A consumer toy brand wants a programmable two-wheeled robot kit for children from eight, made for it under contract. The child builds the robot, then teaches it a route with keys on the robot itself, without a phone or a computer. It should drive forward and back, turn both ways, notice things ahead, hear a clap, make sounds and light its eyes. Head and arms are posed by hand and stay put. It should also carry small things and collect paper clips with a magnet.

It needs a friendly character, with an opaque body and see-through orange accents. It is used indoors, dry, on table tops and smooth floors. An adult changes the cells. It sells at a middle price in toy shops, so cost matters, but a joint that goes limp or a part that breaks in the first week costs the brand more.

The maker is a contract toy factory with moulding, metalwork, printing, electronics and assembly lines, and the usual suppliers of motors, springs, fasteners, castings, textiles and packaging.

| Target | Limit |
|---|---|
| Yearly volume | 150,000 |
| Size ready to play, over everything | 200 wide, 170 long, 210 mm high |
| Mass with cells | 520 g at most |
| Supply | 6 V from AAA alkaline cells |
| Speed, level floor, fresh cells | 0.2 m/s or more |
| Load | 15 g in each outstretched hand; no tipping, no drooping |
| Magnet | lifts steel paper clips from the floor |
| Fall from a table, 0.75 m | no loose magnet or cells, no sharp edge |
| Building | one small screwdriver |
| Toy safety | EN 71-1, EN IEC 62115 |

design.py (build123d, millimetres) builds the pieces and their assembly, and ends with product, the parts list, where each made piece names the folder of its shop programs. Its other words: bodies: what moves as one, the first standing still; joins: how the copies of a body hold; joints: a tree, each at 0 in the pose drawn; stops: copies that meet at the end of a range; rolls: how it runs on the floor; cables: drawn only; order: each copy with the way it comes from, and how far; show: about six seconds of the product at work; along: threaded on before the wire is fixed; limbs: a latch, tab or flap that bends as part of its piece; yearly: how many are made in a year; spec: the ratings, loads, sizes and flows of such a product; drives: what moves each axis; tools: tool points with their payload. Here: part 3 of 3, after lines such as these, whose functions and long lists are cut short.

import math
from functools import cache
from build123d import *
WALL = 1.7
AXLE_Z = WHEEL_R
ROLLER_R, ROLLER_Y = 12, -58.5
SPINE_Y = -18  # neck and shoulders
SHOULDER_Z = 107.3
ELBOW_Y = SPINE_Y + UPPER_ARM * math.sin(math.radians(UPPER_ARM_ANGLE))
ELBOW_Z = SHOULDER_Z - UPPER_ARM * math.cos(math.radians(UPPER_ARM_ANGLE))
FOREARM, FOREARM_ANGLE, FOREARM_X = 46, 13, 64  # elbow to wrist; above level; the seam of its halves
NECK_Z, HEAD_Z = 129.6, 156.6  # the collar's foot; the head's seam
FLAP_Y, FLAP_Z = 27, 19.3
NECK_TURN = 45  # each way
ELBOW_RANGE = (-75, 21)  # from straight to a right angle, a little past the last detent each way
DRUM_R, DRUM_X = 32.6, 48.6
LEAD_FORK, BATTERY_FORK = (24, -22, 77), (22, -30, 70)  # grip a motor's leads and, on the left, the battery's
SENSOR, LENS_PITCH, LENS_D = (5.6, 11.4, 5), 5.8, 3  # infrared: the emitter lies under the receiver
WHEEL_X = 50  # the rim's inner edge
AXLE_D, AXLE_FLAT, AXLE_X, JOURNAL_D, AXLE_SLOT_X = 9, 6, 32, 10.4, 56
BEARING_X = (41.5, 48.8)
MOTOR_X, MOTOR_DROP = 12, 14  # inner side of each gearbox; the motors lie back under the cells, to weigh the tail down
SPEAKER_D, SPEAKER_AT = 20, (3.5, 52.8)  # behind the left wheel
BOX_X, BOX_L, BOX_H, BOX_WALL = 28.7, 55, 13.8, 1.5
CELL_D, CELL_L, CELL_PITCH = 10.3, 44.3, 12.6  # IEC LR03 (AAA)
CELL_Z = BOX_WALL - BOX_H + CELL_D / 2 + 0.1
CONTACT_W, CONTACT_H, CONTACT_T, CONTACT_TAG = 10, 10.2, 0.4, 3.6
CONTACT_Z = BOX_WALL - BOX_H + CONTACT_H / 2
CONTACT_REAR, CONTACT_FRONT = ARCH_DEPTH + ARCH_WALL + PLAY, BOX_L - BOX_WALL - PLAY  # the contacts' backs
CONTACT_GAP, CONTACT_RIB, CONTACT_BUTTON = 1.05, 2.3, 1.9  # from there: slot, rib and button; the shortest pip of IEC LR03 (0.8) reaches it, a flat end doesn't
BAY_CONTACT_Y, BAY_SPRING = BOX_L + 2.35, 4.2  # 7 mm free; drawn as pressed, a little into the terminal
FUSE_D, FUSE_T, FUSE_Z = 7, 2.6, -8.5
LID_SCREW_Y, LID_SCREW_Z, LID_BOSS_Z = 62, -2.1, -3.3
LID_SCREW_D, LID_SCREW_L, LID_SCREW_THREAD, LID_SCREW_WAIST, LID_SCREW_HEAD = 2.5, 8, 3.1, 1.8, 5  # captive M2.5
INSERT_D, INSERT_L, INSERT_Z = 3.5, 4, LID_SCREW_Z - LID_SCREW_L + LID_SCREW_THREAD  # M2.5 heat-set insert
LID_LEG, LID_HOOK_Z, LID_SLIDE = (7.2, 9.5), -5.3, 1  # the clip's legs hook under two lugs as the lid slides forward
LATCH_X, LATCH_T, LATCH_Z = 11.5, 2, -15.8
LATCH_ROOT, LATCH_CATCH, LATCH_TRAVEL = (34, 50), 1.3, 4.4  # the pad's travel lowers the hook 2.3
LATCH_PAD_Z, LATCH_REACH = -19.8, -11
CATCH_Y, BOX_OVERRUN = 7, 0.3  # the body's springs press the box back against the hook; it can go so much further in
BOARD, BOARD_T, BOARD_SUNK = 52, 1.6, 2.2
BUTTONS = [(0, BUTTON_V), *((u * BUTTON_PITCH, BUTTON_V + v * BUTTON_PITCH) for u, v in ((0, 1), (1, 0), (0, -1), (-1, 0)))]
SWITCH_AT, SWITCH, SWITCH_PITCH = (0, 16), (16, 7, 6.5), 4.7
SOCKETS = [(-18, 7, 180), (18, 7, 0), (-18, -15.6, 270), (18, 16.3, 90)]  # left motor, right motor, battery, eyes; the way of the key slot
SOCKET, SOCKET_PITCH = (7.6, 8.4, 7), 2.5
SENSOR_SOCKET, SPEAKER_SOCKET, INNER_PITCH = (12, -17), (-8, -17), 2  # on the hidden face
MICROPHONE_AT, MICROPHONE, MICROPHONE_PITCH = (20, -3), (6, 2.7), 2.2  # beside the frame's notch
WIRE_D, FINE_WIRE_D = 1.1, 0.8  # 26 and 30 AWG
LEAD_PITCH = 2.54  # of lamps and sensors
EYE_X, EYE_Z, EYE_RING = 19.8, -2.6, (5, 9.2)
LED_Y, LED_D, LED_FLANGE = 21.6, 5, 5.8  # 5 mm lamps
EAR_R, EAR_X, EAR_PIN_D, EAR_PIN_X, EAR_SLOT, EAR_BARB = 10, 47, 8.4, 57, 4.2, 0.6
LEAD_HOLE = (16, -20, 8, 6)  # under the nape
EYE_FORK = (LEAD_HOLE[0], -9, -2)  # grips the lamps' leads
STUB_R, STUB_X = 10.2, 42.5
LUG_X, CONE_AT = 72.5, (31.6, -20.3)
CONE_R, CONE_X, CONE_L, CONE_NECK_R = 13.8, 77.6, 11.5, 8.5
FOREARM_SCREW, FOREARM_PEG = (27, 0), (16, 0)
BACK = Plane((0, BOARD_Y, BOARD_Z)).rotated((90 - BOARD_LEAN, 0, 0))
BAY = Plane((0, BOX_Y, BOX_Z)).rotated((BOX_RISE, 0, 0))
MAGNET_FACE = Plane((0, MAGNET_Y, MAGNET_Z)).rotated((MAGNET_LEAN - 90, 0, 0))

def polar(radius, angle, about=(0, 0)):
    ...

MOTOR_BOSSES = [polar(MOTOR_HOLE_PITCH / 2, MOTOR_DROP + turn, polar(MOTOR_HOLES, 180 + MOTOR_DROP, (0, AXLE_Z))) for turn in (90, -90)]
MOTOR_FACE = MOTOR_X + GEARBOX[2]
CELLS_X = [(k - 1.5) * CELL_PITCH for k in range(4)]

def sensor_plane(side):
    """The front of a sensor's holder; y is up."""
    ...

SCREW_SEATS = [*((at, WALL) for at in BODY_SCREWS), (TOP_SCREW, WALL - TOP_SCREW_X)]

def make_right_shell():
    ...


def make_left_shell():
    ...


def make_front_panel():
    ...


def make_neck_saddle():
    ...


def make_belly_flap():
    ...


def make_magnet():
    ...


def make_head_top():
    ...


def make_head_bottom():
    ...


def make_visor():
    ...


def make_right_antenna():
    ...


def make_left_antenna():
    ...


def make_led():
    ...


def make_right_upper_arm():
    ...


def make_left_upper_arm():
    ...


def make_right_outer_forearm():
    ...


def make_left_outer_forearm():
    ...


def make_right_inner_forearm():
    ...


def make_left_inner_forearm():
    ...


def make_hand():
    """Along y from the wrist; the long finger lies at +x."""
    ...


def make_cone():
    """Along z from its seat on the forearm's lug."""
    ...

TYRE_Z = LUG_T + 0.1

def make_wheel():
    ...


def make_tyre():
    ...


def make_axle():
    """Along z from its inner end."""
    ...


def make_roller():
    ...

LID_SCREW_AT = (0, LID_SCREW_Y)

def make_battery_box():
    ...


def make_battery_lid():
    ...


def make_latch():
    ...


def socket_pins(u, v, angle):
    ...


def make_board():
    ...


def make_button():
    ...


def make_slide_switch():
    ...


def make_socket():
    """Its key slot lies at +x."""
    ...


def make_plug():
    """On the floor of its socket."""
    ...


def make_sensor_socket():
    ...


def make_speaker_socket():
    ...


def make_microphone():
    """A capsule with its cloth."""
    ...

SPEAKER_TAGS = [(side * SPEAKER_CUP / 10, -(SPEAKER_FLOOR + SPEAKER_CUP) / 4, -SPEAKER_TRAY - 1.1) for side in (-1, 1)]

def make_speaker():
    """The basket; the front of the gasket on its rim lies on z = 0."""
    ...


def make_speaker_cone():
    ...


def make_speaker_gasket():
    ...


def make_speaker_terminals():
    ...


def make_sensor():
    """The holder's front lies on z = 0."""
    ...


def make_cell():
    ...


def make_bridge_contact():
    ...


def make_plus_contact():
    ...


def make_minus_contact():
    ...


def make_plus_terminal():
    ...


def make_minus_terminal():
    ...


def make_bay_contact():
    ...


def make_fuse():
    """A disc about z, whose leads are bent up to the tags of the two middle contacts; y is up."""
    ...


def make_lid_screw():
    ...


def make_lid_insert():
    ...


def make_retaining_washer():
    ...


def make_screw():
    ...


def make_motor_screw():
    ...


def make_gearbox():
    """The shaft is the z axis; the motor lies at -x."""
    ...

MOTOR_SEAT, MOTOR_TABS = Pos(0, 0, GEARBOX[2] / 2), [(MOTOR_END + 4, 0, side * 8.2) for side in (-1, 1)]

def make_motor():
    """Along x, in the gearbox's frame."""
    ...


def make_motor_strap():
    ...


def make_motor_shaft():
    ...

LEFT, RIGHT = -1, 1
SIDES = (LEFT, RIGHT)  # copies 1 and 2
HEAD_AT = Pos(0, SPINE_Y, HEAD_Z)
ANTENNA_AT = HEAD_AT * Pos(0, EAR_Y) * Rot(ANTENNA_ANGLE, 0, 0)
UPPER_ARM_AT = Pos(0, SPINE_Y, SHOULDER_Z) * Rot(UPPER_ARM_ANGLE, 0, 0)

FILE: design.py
FOREARM_AT = Pos(0, ELBOW_Y, ELBOW_Z) * Rot(FOREARM_ANGLE, 0, 0)
BOARD_AT = BACK.location * Pos(0, 0, -BOARD_SUNK - BOARD_T)
BOARD_FACE = BOARD_AT * Pos(0, 0, BOARD_T)
BAY_AT = BAY.location


def across(side, x, y, z):
    """A place whose z points outward on that side, and whose x points down."""
    return Plane((side * x, y, z), x_dir=(0, 0, -1), z_dir=(side, 0, 0)).location


def forward(x, y, z, way=1):
    """A place whose z points forward (or back), and whose y points up."""
    return Plane((x, y, z), x_dir=(-way, 0, 0), z_dir=(0, way, 0)).location


def front_contact_at(k):
    return BAY_AT * forward(CELLS_X[k], CONTACT_FRONT, CONTACT_Z, -1)


def bay_contact_at(side):
    """Its tag lies toward the seam."""
    return BAY_AT * forward(side * CELLS_X[3], BAY_CONTACT_Y, CONTACT_Z, -1) * Rot(0, 0, 90 * side)


def drive_at(side):
    return across(side, MOTOR_X, 0, AXLE_Z) * Rot(0, 0, side * (90 + MOTOR_DROP))


def hidden(u, v):
    return BOARD_AT * Pos(u, v) * Rot(0, 180, 0)


SPEAKER_SEAT = across(LEFT, DRUM_X - WALL - 1, *SPEAKER_AT) * Rot(0, 0, 90)


def point(place, *local):
    return [round(c, 2) for c in (place * Pos(*local)).position]


def way(place, *local):
    return [round(c, 4) for c in (place * Pos(*local)).position - place.position]


if __name__ == "__main__":
    wheel, tyre, axle, hand, cone = make_wheel(), make_tyre(), make_axle(), make_hand(), make_cone()
    gearbox, motor, strap, shaft = make_gearbox(), make_motor(), make_motor_strap(), make_motor_shaft()
    screw, motor_screw, cell, bridge = make_screw(), make_motor_screw(), make_cell(), make_bridge_contact()
    button, socket, plug, led, sensor = make_button(), make_socket(), make_plug(), make_led(), make_sensor()
    drives = [drive_at(side) for side in SIDES]
    bay_contact, plus_end = make_bay_contact(), CONTACT_BUTTON + CELL_L
    assembly = Compound(children=[
        Location() * make_left_shell(),  # Left shell-1
        Location() * make_right_shell(),  # Right shell-1
        Location() * make_front_panel(),  # Front panel-1
        Location() * make_neck_saddle(),  # Neck saddle-1
        Location() * make_belly_flap(),  # Belly flap-1
        MAGNET_FACE.location * make_magnet(),  # Magnet-1
        *[across(side, WHEEL_X, 0, AXLE_Z) * wheel for side in SIDES],  # Wheel
        *[across(side, WHEEL_X + TYRE_Z, 0, AXLE_Z) * tyre for side in SIDES],  # Tyre
        *[across(side, AXLE_X, 0, AXLE_Z) * axle for side in SIDES],  # Axle
        *[place * gearbox for place in drives],  # Gearbox
        *[place * motor for place in drives],  # Motor
        *[place * strap for place in drives],  # Motor strap
        *[across(side, MOTOR_X, 0, AXLE_Z) * shaft for side in SIDES],  # Motor shaft
        *[across(-side, -MOTOR_X, *at) * motor_screw for side in SIDES for at in MOTOR_BOSSES],  # Motor screw
        across(RIGHT, 0, ROLLER_Y, ROLLER_R) * make_roller(),  # Roller-1
        *[across(RIGHT, seat, *at) * screw for at, seat in SCREW_SEATS],  # Screw
        *[FOREARM_AT * across(-side, WALL - FOREARM_X, *FOREARM_SCREW) * screw for side in SIDES],  # Screw
        BAY_AT * Pos(*LID_SCREW_AT, LID_SCREW_Z) * make_lid_screw(),  # Lid screw-1
        BAY_AT * Pos(*LID_SCREW_AT, INSERT_Z) * make_lid_insert(),  # Lid insert-1
        BAY_AT * Pos(*LID_SCREW_AT, INSERT_Z) * make_retaining_washer(),  # Retaining washer-1
        BAY_AT * make_battery_box(),  # Battery box-1
        BAY_AT * make_battery_lid(),  # Battery lid-1
        BAY_AT * make_latch(),  # Latch-1
        *[BAY_AT * (forward(x, CONTACT_REAR + plus_end, CELL_Z, -1) if k % 2 else forward(x, CONTACT_FRONT - plus_end, CELL_Z)) * cell for k, x in enumerate(CELLS_X)],  # Cell
        *[BAY_AT * forward(side * CELL_PITCH, CONTACT_REAR, CONTACT_Z) * Rot(0, 0, 180) * bridge for side in SIDES],  # Bridge contact
        front_contact_at(0) * make_plus_terminal(),  # Plus terminal-1
        front_contact_at(1) * make_minus_contact(),  # Minus contact-1
        front_contact_at(2) * make_plus_contact(),  # Plus contact-1
        front_contact_at(3) * make_minus_terminal(),  # Minus terminal-1
        BAY_AT * forward(0, BOX_L + 0.2 + FUSE_T / 2, FUSE_Z) * make_fuse(),  # Fuse-1
        *[bay_contact_at(side) * bay_contact for side in SIDES],  # Bay contact
        BOARD_AT * make_board(),  # Board-1
        *[BOARD_FACE * Pos(*at) * button for at in BUTTONS],  # Button
        BOARD_FACE * Pos(*SWITCH_AT) * make_slide_switch(),  # Slide switch-1
        *[BOARD_FACE * Pos(u, v) * Rot(0, 0, angle) * socket for u, v, angle in SOCKETS],  # Socket
        *[BOARD_FACE * Pos(u, v, 1.5) * Rot(0, 0, angle) * plug for u, v, angle in SOCKETS],  # Plug
        hidden(*SENSOR_SOCKET) * make_sensor_socket(),  # Sensor socket-1
        hidden(*SPEAKER_SOCKET) * make_speaker_socket(),  # Speaker socket-1
        hidden(*MICROPHONE_AT) * make_microphone(),  # Microphone-1
        SPEAKER_SEAT * make_speaker(),  # Speaker-1
        SPEAKER_SEAT * make_speaker_cone(),  # Speaker cone-1
        SPEAKER_SEAT * make_speaker_gasket(),  # Speaker gasket-1
        SPEAKER_SEAT * make_speaker_terminals(),  # Speaker terminals-1
        *[sensor_plane(side).location * sensor for side in SIDES],  # Infrared sensor
        HEAD_AT * make_head_bottom(),  # Head bottom-1
        HEAD_AT * make_head_top(),  # Head top-1
        HEAD_AT * make_visor(),  # Visor-1
        *[HEAD_AT * forward(side * EYE_X, LED_Y, EYE_Z) * led for side in SIDES],  # Eye LED
        ANTENNA_AT * make_left_antenna(),  # Left antenna-1
        ANTENNA_AT * make_right_antenna(),  # Right antenna-1
        UPPER_ARM_AT * make_left_upper_arm(),  # Left upper arm-1
        UPPER_ARM_AT * make_right_upper_arm(),  # Right upper arm-1
        FOREARM_AT * make_left_outer_forearm(),  # Left outer forearm-1
        FOREARM_AT * make_right_outer_forearm(),  # Right outer forearm-1
        FOREARM_AT * make_left_inner_forearm(),  # Left inner forearm-1
        FOREARM_AT * make_right_inner_forearm(),  # Right inner forearm-1
        *[FOREARM_AT * Pos(side * FOREARM_X, FOREARM) * Rot(0, 90 - 90 * side, 0) * hand for side in SIDES],  # Hand
        *[FOREARM_AT * across(side, CONE_X, *CONE_AT) * cone for side in SIDES],  # Cone
    ])


# ======== product

WHITE, GREY, ORANGE, DEEP_ORANGE = "#e8e8e5 plastic", "#4b565c plastic", "translucent #fb642c plastic", "translucent #b53014 plastic"
GEARMOTOR = "TT gear motor 1:120, 3-6 V, 80 rpm, shaft on one side"
LOUDSPEAKER = "small loudspeaker 20 x 4, 32 ohm, 0.25 W"
CONNECTOR = "keyed wire-to-board connector, 2 ways at 2.5 mm, 3 A"


def moulded(material, finish, *names):
    return {name: {"folder": name.lower().replace(" ", "_"), "material": material, "finish": finish} for name in names}


def bought(name, material, finish, grams, **more):
    return {"bought": name, "material": material, "finish": finish, "grams": grams, **more}


pieces = {
    **moulded("ABS", WHITE, "Left shell", "Right shell", "Front panel", "Head top", "Head bottom", "Left outer forearm", "Right outer forearm"),
    **moulded("ABS", GREY, "Neck saddle", "Wheel", "Roller", "Latch", "Left upper arm", "Right upper arm", "Left inner forearm", "Right inner forearm"),
    **moulded("acetal (POM)", GREY, "Axle"),
    **moulded("PC", ORANGE, "Left antenna", "Right antenna", "Hand", "Cone", "Belly flap"),
    **moulded("PC", DEEP_ORANGE, "Visor", "Battery box", "Battery lid"),
    **moulded("TPE", "#ff8236 plastic", "Tyre"),
    "Board": {"folder": "board", "material": "FR4", "finish": "#6f797d plastic"},
    "Gearbox": bought(GEARMOTOR, "abs", "white plastic", 11),
    "Motor": bought(GEARMOTOR, "zinc steel", "zinc steel", 17),
    "Motor strap": bought(GEARMOTOR, "pc", "clear", 0.4, flexible=True),
    "Motor shaft": bought(GEARMOTOR, "nylon", "white plastic", 0.8),
    "Motor screw": {"bought": "TAPPING 2.9x25"},
    "Screw": {"bought": "TAPPING 2.2x9.5"},
    "Magnet": bought("ferrite disc magnet 25 x 3", "ferrite", "#1f2c33 paint", 7.7),
    "Cell": {"bought": "CELL AAA", "grams": 11.2},
    "Bridge contact": bought("AAA battery contact, double, spring and button", "spring steel", "nickel", 0.9, flexible=True),
    "Plus contact": bought("AAA battery contact, button, with solder tag", "spring steel", "nickel", 0.4, flexible=True),
    "Minus contact": bought("AAA battery contact, spring, with solder tag", "spring steel", "nickel", 0.5, flexible=True),
    "Plus terminal": bought("AAA battery contact, button, plain", "spring steel", "nickel", 0.4, flexible=True),
    "Minus terminal": bought("AAA battery contact, spring, plain", "spring steel", "nickel", 0.5, flexible=True),
    "Bay contact": bought("AAA battery contact, spring, with solder tag", "spring steel", "nickel", 0.5, flexible=True),
    "Fuse": bought("resettable PTC fuse, radial, holds 0.9 A, trips at 1.8 A, 16 V", "epoxy", "#d9a520 plastic", 0.3),
    "Lid screw": bought("captive pan head screw M2.5 x 8, waisted, cross recess", "zinc steel", "zinc steel", 0.4, threads=[{"male": True, "d": LID_SCREW_D, "pitch": 0.45, "from": [0, 0, LID_SCREW_THREAD - LID_SCREW_L], "to": [0, 0, -LID_SCREW_L]}]),
    "Lid insert": {"bought": "INSERT M2.5x4"},
    "Retaining washer": bought("retaining washer for a captive M2.5 screw, 1.7 x 4.5 x 0.5", "nylon", "white plastic", 0.01, flexible=True),
    "Button": bought("tactile switch 6 x 6 x 5, J-lead, 12 V 50 mA", "PA6", GREY, 0.25),
    "Slide switch": bought("slide switch, one pole, pins at 4.7 mm, 30 V 3 A", "PA6", GREY, 1.6),
    "Socket": bought(CONNECTOR + ", socket", "PA6", GREY, 0.35),
    "Plug": bought(CONNECTOR + ", plug", "PA6", "#22282b plastic", 0.2),
    "Sensor socket": bought("keyed connector, 8 ways at 2 mm, surface-mounted socket with plug", "PA6", "white plastic", 0.7),
    "Speaker socket": bought("keyed connector, 2 ways at 2 mm, surface-mounted socket with plug", "PA6", "white plastic", 0.3),
    "Microphone": bought("surface-mounted electret microphone, 6 mm, 2 V 0.5 mA", "aluminium", "aluminium", 0.2),
    "Speaker": bought(LOUDSPEAKER, "zinc steel", "zinc steel", 2.4),
    "Speaker cone": bought(LOUDSPEAKER, "paper or polyester film", "black", 0.08, flexible=True),
    "Speaker gasket": bought(LOUDSPEAKER, "grey board", "grey", 0.04),
    "Speaker terminals": bought(LOUDSPEAKER, "epoxy board with solder pads", "green", 0.01),
    "Infrared sensor": bought("reflective infrared sensor: 940 nm emitter 20 mA and phototransistor in one holder", "PC", "white plastic", 0.4),
    "Eye LED": bought("amber LED 5 mm with built-in resistor, 6 V 20 mA", "epoxy", "#ffb21e plastic", 0.3),
}

HANDS = (("left", "Left", LEFT, 1), ("right", "Right", RIGHT, 2))
X, Z = [1, 0, 0], [0, 0, 1]
SHOULDER_RANGE = (-2, 78)  # from the tyre to the antenna's hub; with the elbow straighter it goes higher
ANTENNA_RANGE = (-187, 104.5)
FLAP_RANGE = (-97, 0)  # down, it carries the magnet over the floor
LATCH_RANGE, BOX_RANGE = (0, 6.1), (-BOX_OVERRUN, 75)
WHEEL_RPM, STALL_NM, STALL_A, FREE_A = 80, 0.17, 1, 0.1  # of the gearmotor at 6 V: 0.29 m/s
LIMIT_A = 0.5  # at which the board's driver chops each motor's current
RAMP_S = 0.6  # the controller takes so long from rest to full speed and as long back: 0.5 m/s2, where the tail lifts at 2.2 (at 1.1 with flap and laden arms out)
STALL_S = 1  # after so long at the limit it stops both motors until a key is pressed
BOARD_OUT, BAY_UP, BAY_OUT = way(BOARD_AT, 0, 0, 1), way(BAY_AT, 0, 0, 1), way(BAY_AT, 0, -1, 0)
BOX_CONTACTS = ["Bridge contact-1", "Bridge contact-2", "Plus contact-1", "Minus contact-1", "Plus terminal-1", "Minus terminal-1"]
CELLS = [f"Cell-{k}" for k in range(1, 5)]

bodies = {
    "frame": [],
    "roller": ["Roller-1"],
    "flap": ["Belly flap-1", "Magnet-1"],
    "head": ["Head bottom-1", "Head top-1", "Visor-1", "Eye LED-1", "Eye LED-2"],
    "battery box": ["Battery box-1", "Battery lid-1", "Lid screw-1", "Lid insert-1", "Retaining washer-1", "Fuse-1", *BOX_CONTACTS, *CELLS],
}
limbs = [{"name": "latch", "of": "Latch-1", "box": [[-LATCH_X - 1, LATCH_REACH - 1, LATCH_PAD_Z - 3], [LATCH_X + 1, LATCH_ROOT[0] - 2, LATCH_Z + 3]], "at": point(BAY_AT, 0, LATCH_ROOT[0] - 2, LATCH_Z - LATCH_T / 2), "axis": X, "range": LATCH_RANGE}]
joints = [
    {"name": "roller", "type": "hinge", "on": "frame", "moves": "roller", "at": [0, ROLLER_Y, ROLLER_R], "axis": X},
    {"name": "neck", "type": "hinge", "on": "frame", "moves": "head", "at": [0, SPINE_Y, NECK_Z], "axis": Z, "range": [-NECK_TURN, NECK_TURN], "holds_by": ["Head bottom-1", "Neck saddle-1"]},
    {"name": "flap", "type": "hinge", "on": "frame", "moves": "flap", "at": [0, FLAP_Y, FLAP_Z], "axis": X, "range": FLAP_RANGE, "holds_by": ["Belly flap-1", "Front panel-1"]},  # shut, by the nibs; open, it lies on its stop
    {"name": "battery box", "type": "slide", "on": "frame", "moves": "battery box", "at": point(BAY_AT, 0, BOX_L / 2, -BOX_H / 2), "axis": BAY_OUT, "range": BOX_RANGE, "comes_out": True, "after": {"latch": LATCH_RANGE[1]}, "holds_by": ["Battery box-1", "latch"]},  # home, the latch holds it; freed, it is drawn by hand. It has no lead: two springs of the body take its current
]
stops = [
    *({"joint": "neck", "at": end, "between": ["Head bottom-1", "Neck saddle-1"]} for end in (-NECK_TURN, NECK_TURN)),
    *({"joint": "flap", "at": end, "between": ["Belly flap-1", "Front panel-1"]} for end in FLAP_RANGE),
    {"joint": "latch", "at": LATCH_RANGE[1], "between": ["latch", "Left shell-1"]},
    {"joint": "battery box", "at": BOX_RANGE[0], "between": ["Battery box-1", "Left shell-1"]},
]
joins = [
    ["Head bottom-1", "Head top-1", "press"],  # the pegs; the antennas' hubs ring both halves and keep them shut
    ["Head bottom-1", "Neck saddle-1", "snap"],  # here and at flap, shoulders, elbows and antennas the snap only keeps on what turns
    ["Belly flap-1", "Front panel-1", "snap"],
    ["Belly flap-1", "Magnet-1", "overmould"],
    ["Lid insert-1", "Battery box-1", "press"],  # set hot
    ["Retaining washer-1", "Lid screw-1", "press"],
    *(["Fuse-1", f"{pole} contact-1", "solder"] for pole in ("Plus", "Minus")),
    ["Speaker gasket-1", "Left shell-1", "glue"],
    *([f"Plug-{k}", f"Socket-{k}", "press"] for k in range(1, 5)),  # the connector's own friction lock
]
ON_FACE = [*(f"Button-{k}" for k in range(1, 6)), "Slide switch-1", *(f"Socket-{k}" for k in range(1, 5))]
ON_BACK = ["Sensor socket-1", "Speaker socket-1", "Microphone-1"]
joins += [[copy, "Board-1", "solder"] for copy in ON_FACE + ON_BACK]
drives, tools = [], []
for name, Name, side, k in HANDS:
    arm, outer, inner = (f"{Name} {piece}-1" for piece in ("upper arm", "outer forearm", "inner forearm"))
    bodies |= {
        f"{name} wheel": [f"Wheel-{k}", f"Tyre-{k}", f"Axle-{k}", f"Motor shaft-{k}"],
        f"{name} upper arm": [arm],
        f"{name} forearm": [outer, inner, f"Cone-{k}", f"Screw-{k + 3}"],
        f"{name} hand": [f"Hand-{k}"],
        f"{name} antenna": [f"{Name} antenna-1"],
    }
    joints += [
        {"name": f"{name} wheel", "type": "hinge", "on": "frame", "moves": f"{name} wheel", "at": [side * BEARING_X[0], 0, AXLE_Z], "axis": X},
        {"name": f"{name} shoulder", "type": "hinge", "on": "frame", "moves": f"{name} upper arm", "at": [side * STUB_X, SPINE_Y, SHOULDER_Z], "axis": X, "range": SHOULDER_RANGE, "holds_by": [arm, f"{Name} shell-1"]},
        {"name": f"{name} elbow", "type": "hinge", "on": f"{name} upper arm", "moves": f"{name} forearm", "at": [side * FOREARM_X, ELBOW_Y, ELBOW_Z], "axis": X, "range": ELBOW_RANGE, "after": {f"{name} shoulder": 54}, "holds_by": [outer, arm]},
        {"name": f"{name} wrist", "type": "hinge", "on": f"{name} forearm", "moves": f"{name} hand", "at": point(FOREARM_AT, side * FOREARM_X, FOREARM, 0), "axis": way(FOREARM_AT, 0, 1, 0), "holds_by": [f"Hand-{k}", inner]},  # the screw clamps the stem between both halves
        {"name": f"{name} antenna", "type": "hinge", "on": "head", "moves": f"{name} antenna", "at": point(ANTENNA_AT, side * EAR_X, 0, 0), "axis": X, "range": ANTENNA_RANGE, "holds_by": [f"{Name} antenna-1", "Head top-1"]},  # each head half has one prong
    ]
    stops += [
        *({"joint": f"{name} shoulder", "at": end, "between": pair} for end, pair in zip(SHOULDER_RANGE, ([outer, f"Tyre-{k}"], [inner, f"{Name} antenna-1"]))),
        *({"joint": f"{name} elbow", "at": end, "between": [outer, arm]} for end in ELBOW_RANGE),
        *({"joint": f"{name} antenna", "at": end, "between": [f"{Name} antenna-1", arm]} for end in ANTENNA_RANGE),
    ]
    joins += [
        [f"Wheel-{k}", f"Axle-{k}", "snap"],  # the motor shaft's flats drive the axle, which floats between the shaft's tip and the bearing
        [f"Tyre-{k}", f"Wheel-{k}", "press"],  # stretched on between the lugs
        [f"Bay contact-{k}", f"{Name} shell-1", "press"],  # wedged in its channel by its lances
        [arm, f"{Name} shell-1", "snap"],
        [arm, outer, "snap"],
        *([f"{Name} antenna-1", f"Head {half}-1", "snap"] for half in ("top", "bottom")),
        [f"Cone-{k}", outer, "snap"],
    ]
    drives.append({"joint": f"{name} wheel", "by": [f"Gearbox-{k}", f"Motor shaft-{k}"], "rated": STALL_NM / 4, "peak": round(STALL_NM * (LIMIT_A - FREE_A) / (STALL_A - FREE_A), 3), "speed": 6 * WHEEL_RPM})
    tools.append({"on": f"Hand-{k}", "at": point(FOREARM_AT, side * FOREARM_X, FOREARM + 15, 0), "payload_kg": 0.015})


def put(copies, direction=None, travel=40):
    copies = [copies] if isinstance(copies, str) else copies
    return {"put": copies, "from": list(direction), "travel": travel} if direction else {"put": copies}


def group(name, *steps):
    return {"group": name, "steps": list(steps)}


def drive_steps(side, k):
    inside = (-side, 0, 0)
    return [put(f"Bay contact-{k}", inside, 30), put(f"Axle-{k}", inside, 90), put([f"Gearbox-{k}", f"Motor-{k}", f"Motor strap-{k}", f"Motor shaft-{k}"], inside, 55), put([f"Motor screw-{2 * k - 1}", f"Motor screw-{2 * k}"], inside, 50)]


def arm_steps(Name, side, k):
    inside, outside = (-side, 0, 0), (side, 0, 0)
    return [
        group(f"{Name} arm", put(f"{Name} outer forearm-1"), put(f"Hand-{k}", inside), put(f"{Name} inner forearm-1", inside), put(f"Screw-{k + 3}", inside), put(f"Cone-{k}", outside, 20), put(f"{Name} upper arm-1", inside)),
        put(f"@{Name} arm", outside),
    ]

order = [
    put("Left shell-1"),
    put(["Speaker-1", "Speaker cone-1", "Speaker gasket-1", "Speaker terminals-1"], X, 65),
    *drive_steps(LEFT, 1),
    group("panel", put("Front panel-1"), put(["Infrared sensor-1", "Infrared sensor-2"], (0, -1, 0), 50), put("Neck saddle-1", (0, -1, 0), 45)),
    put("@panel", X, 100),
    group("board", put("Board-1"), put(ON_FACE, BOARD_OUT, 10), put(ON_BACK, [-c for c in BOARD_OUT], 10)),
    put("@board", X, 60),
    put(["Latch-1", "Roller-1"], X, 40),
    group("right side", put("Right shell-1"), *drive_steps(RIGHT, 2)),
    put("@right side", X, 75),  # all leads are laid in their forks and out through the frame's notches before it shuts
    put(["Screw-1", "Screw-2", "Screw-3"], X, 70),
    *(step for name, _, side, k in HANDS for step in (group(f"{name} wheel", put(f"Wheel-{k}"), put(f"Tyre-{k}", (side, 0, 0), 35)), put(f"@{name} wheel", (side, 0, 0)))),
    group("flap", put("Magnet-1"), put("Belly flap-1", (0, -1, 0), 20)),  # moulded over it
    put("@flap", (0, 1, 0), 30),
    group("visor", put("Visor-1"), put(["Eye LED-1", "Eye LED-2"], (0, -1, 0), 25)),
    group("head", put("Head top-1"), put("@visor", (0, 0, -1)), put("Head bottom-1", (0, 0, -1)), put("Left antenna-1", (-1, 0, 0), 25), put("Right antenna-1", X, 25)),
    put("@head", Z, 20),
    *(step for _, Name, side, k in HANDS for step in arm_steps(Name, side, k)),
    group(
        "battery", put("Battery box-1"), put("Lid insert-1", BAY_UP, 20), put("Fuse-1", BAY_UP, 20), put(BOX_CONTACTS, BAY_UP, 20), put(CELLS, BAY_UP, 20), put("Retaining washer-1", BAY_UP, 20),
        {"put": ["Battery lid-1"], "path": [way(BAY_AT, 0, -LID_SLIDE, 0), way(BAY_AT, 0, 0, 20)]}, put("Lid screw-1", BAY_UP, 20),  # its thread passes through the washer once, which then stays on its waist
    ),
    put("@battery", BAY_OUT, BOX_RANGE[1]),
    put([f"Plug-{k}" for k in range(1, 5)], BOARD_OUT, 15),
]


def lead(colour, d, *stations, end, on_head=0):
    """A wire from one terminal (place, way out) to another, through places with or without a way; so many of the first turn with the head."""
    stations = [s if len(s) == 2 else (s, None) for s in (*stations, (end[0], -Vector(end[1])))]
    points = [Vector(place) for place, _ in stations]
    legs = [(q - p).normalized() for p, q in zip(points, points[1:])]
    ways = [legs[k - 1] + legs[k] if given is None else Vector(given) for k, (_, given) in enumerate(stations)]
    through = [["head" if k < on_head else "frame", [round(c, 2) for c in p], [round(c, 3) for c in w.normalized()]] for k, (p, w) in enumerate(zip(points, ways))]
    return {"d": d, "finish": f"{colour} plastic", "through": through}


def over_board(u, v, height):
    return point(BOARD_FACE, u, v, height)


def plug_way(k, pole, shift=0.0):
    """Where a wire enters the plug in that socket."""
    u, v = socket_pins(*SOCKETS[k])[pole]
    return over_board(u, v + shift, SOCKET[2] - 1), BOARD_OUT


def inner_way(at, ways, k):
    return point(hidden(*at), ((ways - 1) / 2 - k) * INNER_PITCH, 0, 7.5), [-c for c in BOARD_OUT]


def through_notch(side, notch, u, v):
    """From within the body past the board's edge, then in an arch toward a plug."""
    edge, plug = Vector(side * NOTCH_U, notch), Vector(u, v)
    arch = [over_board(*tuple((edge + plug + (edge - plug) * c) / 2)[:2], SOCKET[2] - 1 + s * min((edge - plug).length / 2, 6)) for c, s in (polar(1, 45 * k) for k in range(4))]
    return [over_board(side * (NOTCH_U - 1.5), notch, -8), over_board(edge.X, notch, -1), *arch]


NOTCH_U = BOARD / 2 + 1.1  # where leads pass the board
POLES, AFT = ("red", "black"), (0, -1, 0)
cables = []
for k, side in enumerate(SIDES):  # motors: along both faces of the gearbox, up before the battery box and through the fork
    for pole, colour in enumerate(POLES):
        u, v = socket_pins(*SOCKETS[k])[pole]
        along, _, out = MOTOR_TABS[pole]
        tag = point(drive_at(side) * MOTOR_SEAT, along, side * 1.1, out), way(drive_at(side), 0, side, 0)
        face, (fork, y, z) = side * (MOTOR_FACE + 1.7 if pole else MOTOR_X - 1.7), LEAD_FORK
        fork = side * (fork + 2.5 + 1.5 * pole)
        rise = [((tag[0][0] + face) / 2, -45, 29.5), (face, -35, 30.5), (face, -21, 31), (face, -14.8, 37.5), (face, -9, 44.5), (0.7 * face + 0.3 * fork, -6, 53), (0.3 * face + 0.7 * fork, -7, 66), (fork - side * (1 - pole) * 2.5, -12.5, z - 2)]
        cables.append(lead(colour, WIRE_D, tag, *rise, ((fork, y + 1.5, z), AFT), ((fork, y - 1.5, z), AFT), (side * (24 + 2 * pole), -35, z + v - 4), *through_notch(side, v, u, v), end=plug_way(k, pole)))

for pole, colour in enumerate(POLES):  # battery: from the body's two springs, over the box and through the fork
    (u, v), notch, (fork, y, z) = socket_pins(*SOCKETS[2])[pole], -2.8 - 1.6 * pole, BATTERY_FORK
    tag, fork = point(bay_contact_at(SIDES[pole]), 0, (CONTACT_H - CONTACT_T) / 2, -CONTACT_TAG), -fork - 4 + 1.5 * pole
    rise = [(tag[0], -9.5, 63), (tag[0] - 2, -14, 69)] + ([(-4, -18, 70), (-18, -21, z)] if pole else [(-22, -21, z)])
    cables.append(lead(colour, WIRE_D, (tag, (0, 0.6, 0.8)), *rise, ((fork, y + 1.5, z), AFT), ((fork, y - 1.5, z), AFT), (-24, -38, 73 - 1.6 * pole), *through_notch(LEFT, notch, u, v), end=plug_way(2, pole)))

for k, side in enumerate(SIDES):  # eyes: through the fork and out under the nape, with a loop for the neck's turn
    for pole, colour in enumerate(POLES):
        x, lane = side * EYE_X + (pole - 0.5) * LEAD_PITCH, LEAD_HOLE[0] + 1.3 * (2 * k + pole - 1.5)
        fork, y, z = (HEAD_AT * Pos(*EYE_FORK) * Pos(0, 0, 1.15 * (2 * k + pole) - 5.2)).position
        hole = [point(HEAD_AT, lane, LEAD_HOLE[1] + dy, dz) for dy, dz in ((0, -19), (-1.5, -26))]
        inside = [(point(HEAD_AT, x, 13, EYE_Z), AFT), ((x + fork) / 2, y + 11.5, z), ((fork, y + 1.5, z), AFT), ((fork, y - 1.5, z), AFT), *hole]
        loop = [(lane + 0.5, -49, 124), (lane + 1, -62, 120), (lane + 1.5, -68.5, 112), (lane + 2, -63, 104.5)]
        cables.append(lead(colour, WIRE_D, (point(HEAD_AT, x, LED_Y - 4, EYE_Z), AFT), *inside, *loop, end=plug_way(3, pole, 0.6 * side), on_head=len(inside) + 1))

for k, side in enumerate(SIDES):  # infrared sensors: inward, and back over the battery box
    for pin, colour in enumerate(("red", "black", "yellow", "black")):
        place, n = sensor_plane(side).location, 4 * k + pin
        start = point(place, (pin % 2 - 0.5) * LEAD_PITCH, (pin // 2 - 0.5) * LENS_PITCH, -SENSOR[2] - 2)
        lane, end = n - 3.5, inner_way(SENSOR_SOCKET, 8, n)
        cables.append(lead(colour, FINE_WIRE_D, (start, way(place, 0, 0, -1)), (0.7 * start[0], 0, start[2] + 1), (lane + 1, -14, 75), ((lane + end[0][0]) / 2, -30, 69), (end[0][0], -44, 62), end=end))

for pole, colour in enumerate(POLES):  # loudspeaker: over the left gearbox and the battery box
    tag, end, lane = point(SPEAKER_SEAT, *SPEAKER_TAGS[pole]), inner_way(SPEAKER_SOCKET, 2, pole), 1.2 * pole
    cables.append(lead(colour, FINE_WIRE_D, ((tag[0] + 0.2, *tag[1:]), X), (-30, tag[1], tag[2] + 3), (lane - 15, 0, 63), (lane - 8, -8, 72.5), (lane - 8, -20, 73), (lane - 8, -33, 66), (end[0][0], -44, 62), end=end))

product = {
    "name": "Programmable two-wheeled robot kit",
    "yearly": 150000,
    "pieces": pieces,
    "bodies": bodies,
    "joins": joins,
    "joints": joints,
    "limbs": limbs,
    "stops": stops,
    "drives": drives,
    "tools": tools,
    "rolls": {"along": [0, 1, 0], "wheels": [["left wheel", "Tyre-1"], ["right wheel", "Tyre-2"], ["roller", "Roller-1"]]},
    # Rails: 6 V from four AAA cells, with a 0.9 A resettable fuse between the middle two, through the body's two springs, a pair to Socket-3 and the slide switch, which is the only stop
    # (0.5 A running, 1.2 A with both motors at their limit); 3.3 V, 40 mA, from the board's regulator for controller, microphone and sensors.
    # Motors: one half of a DRV8847 each (1 A, interlocked, with brake and cut-outs for shorts and heat), limited to LIMIT_A, by a red and black pair through the frame's notches to Socket-1 and Socket-2.
    # Every start, stop and reversal follows a speed ramp of RAMP_S; the controller reads the motors' current, and ends a stall after STALL_S.
    # Eyes: one transistor, 16 mA, by two pairs from under the nape to Socket-4; each lamp has a resistor of its own, and bears 6 V from a wrong socket. Loudspeaker: one transistor, by a pair to the Speaker socket.
    # Infrared sensors: each emitter on a transistor of its own, 15 mA, flashed in turn; receivers on two analogue inputs; four wires each to the Sensor socket. Microphone and buttons: on the board.
    "cables": cables,
    "order": order,
    "show": [  # the wheels are driven; all else is set by hand
        {"light": True, "seconds": 0.4},
        {"move": {"roll": 220}, "seconds": 1.6},
        {"move": {"neck": 41.5, "left shoulder": 54, "right shoulder": 36, "left elbow": -36, "right wrist": 90, "left antenna": -36, "right antenna": -36}, "seconds": 1.2},
        {"move": {"neck": -41.5, "left shoulder": 18, "right shoulder": 54, "left elbow": 0, "right elbow": -54, "left wrist": 90, "flap": FLAP_RANGE[0]}, "seconds": 1.2},
        {"move": {"roll": 0}, "seconds": 1.6},
        {"move": {"neck": 0, "left shoulder": 0, "right shoulder": 0, "right elbow": 0, "left wrist": 0, "right wrist": 0, "left antenna": 0, "right antenna": 0, "flap": 0}, "seconds": 1},
    ],
    "spec": {
        "grams": 430,
        "size": [178, 147, 190],
        "volts": 6,
    },
}
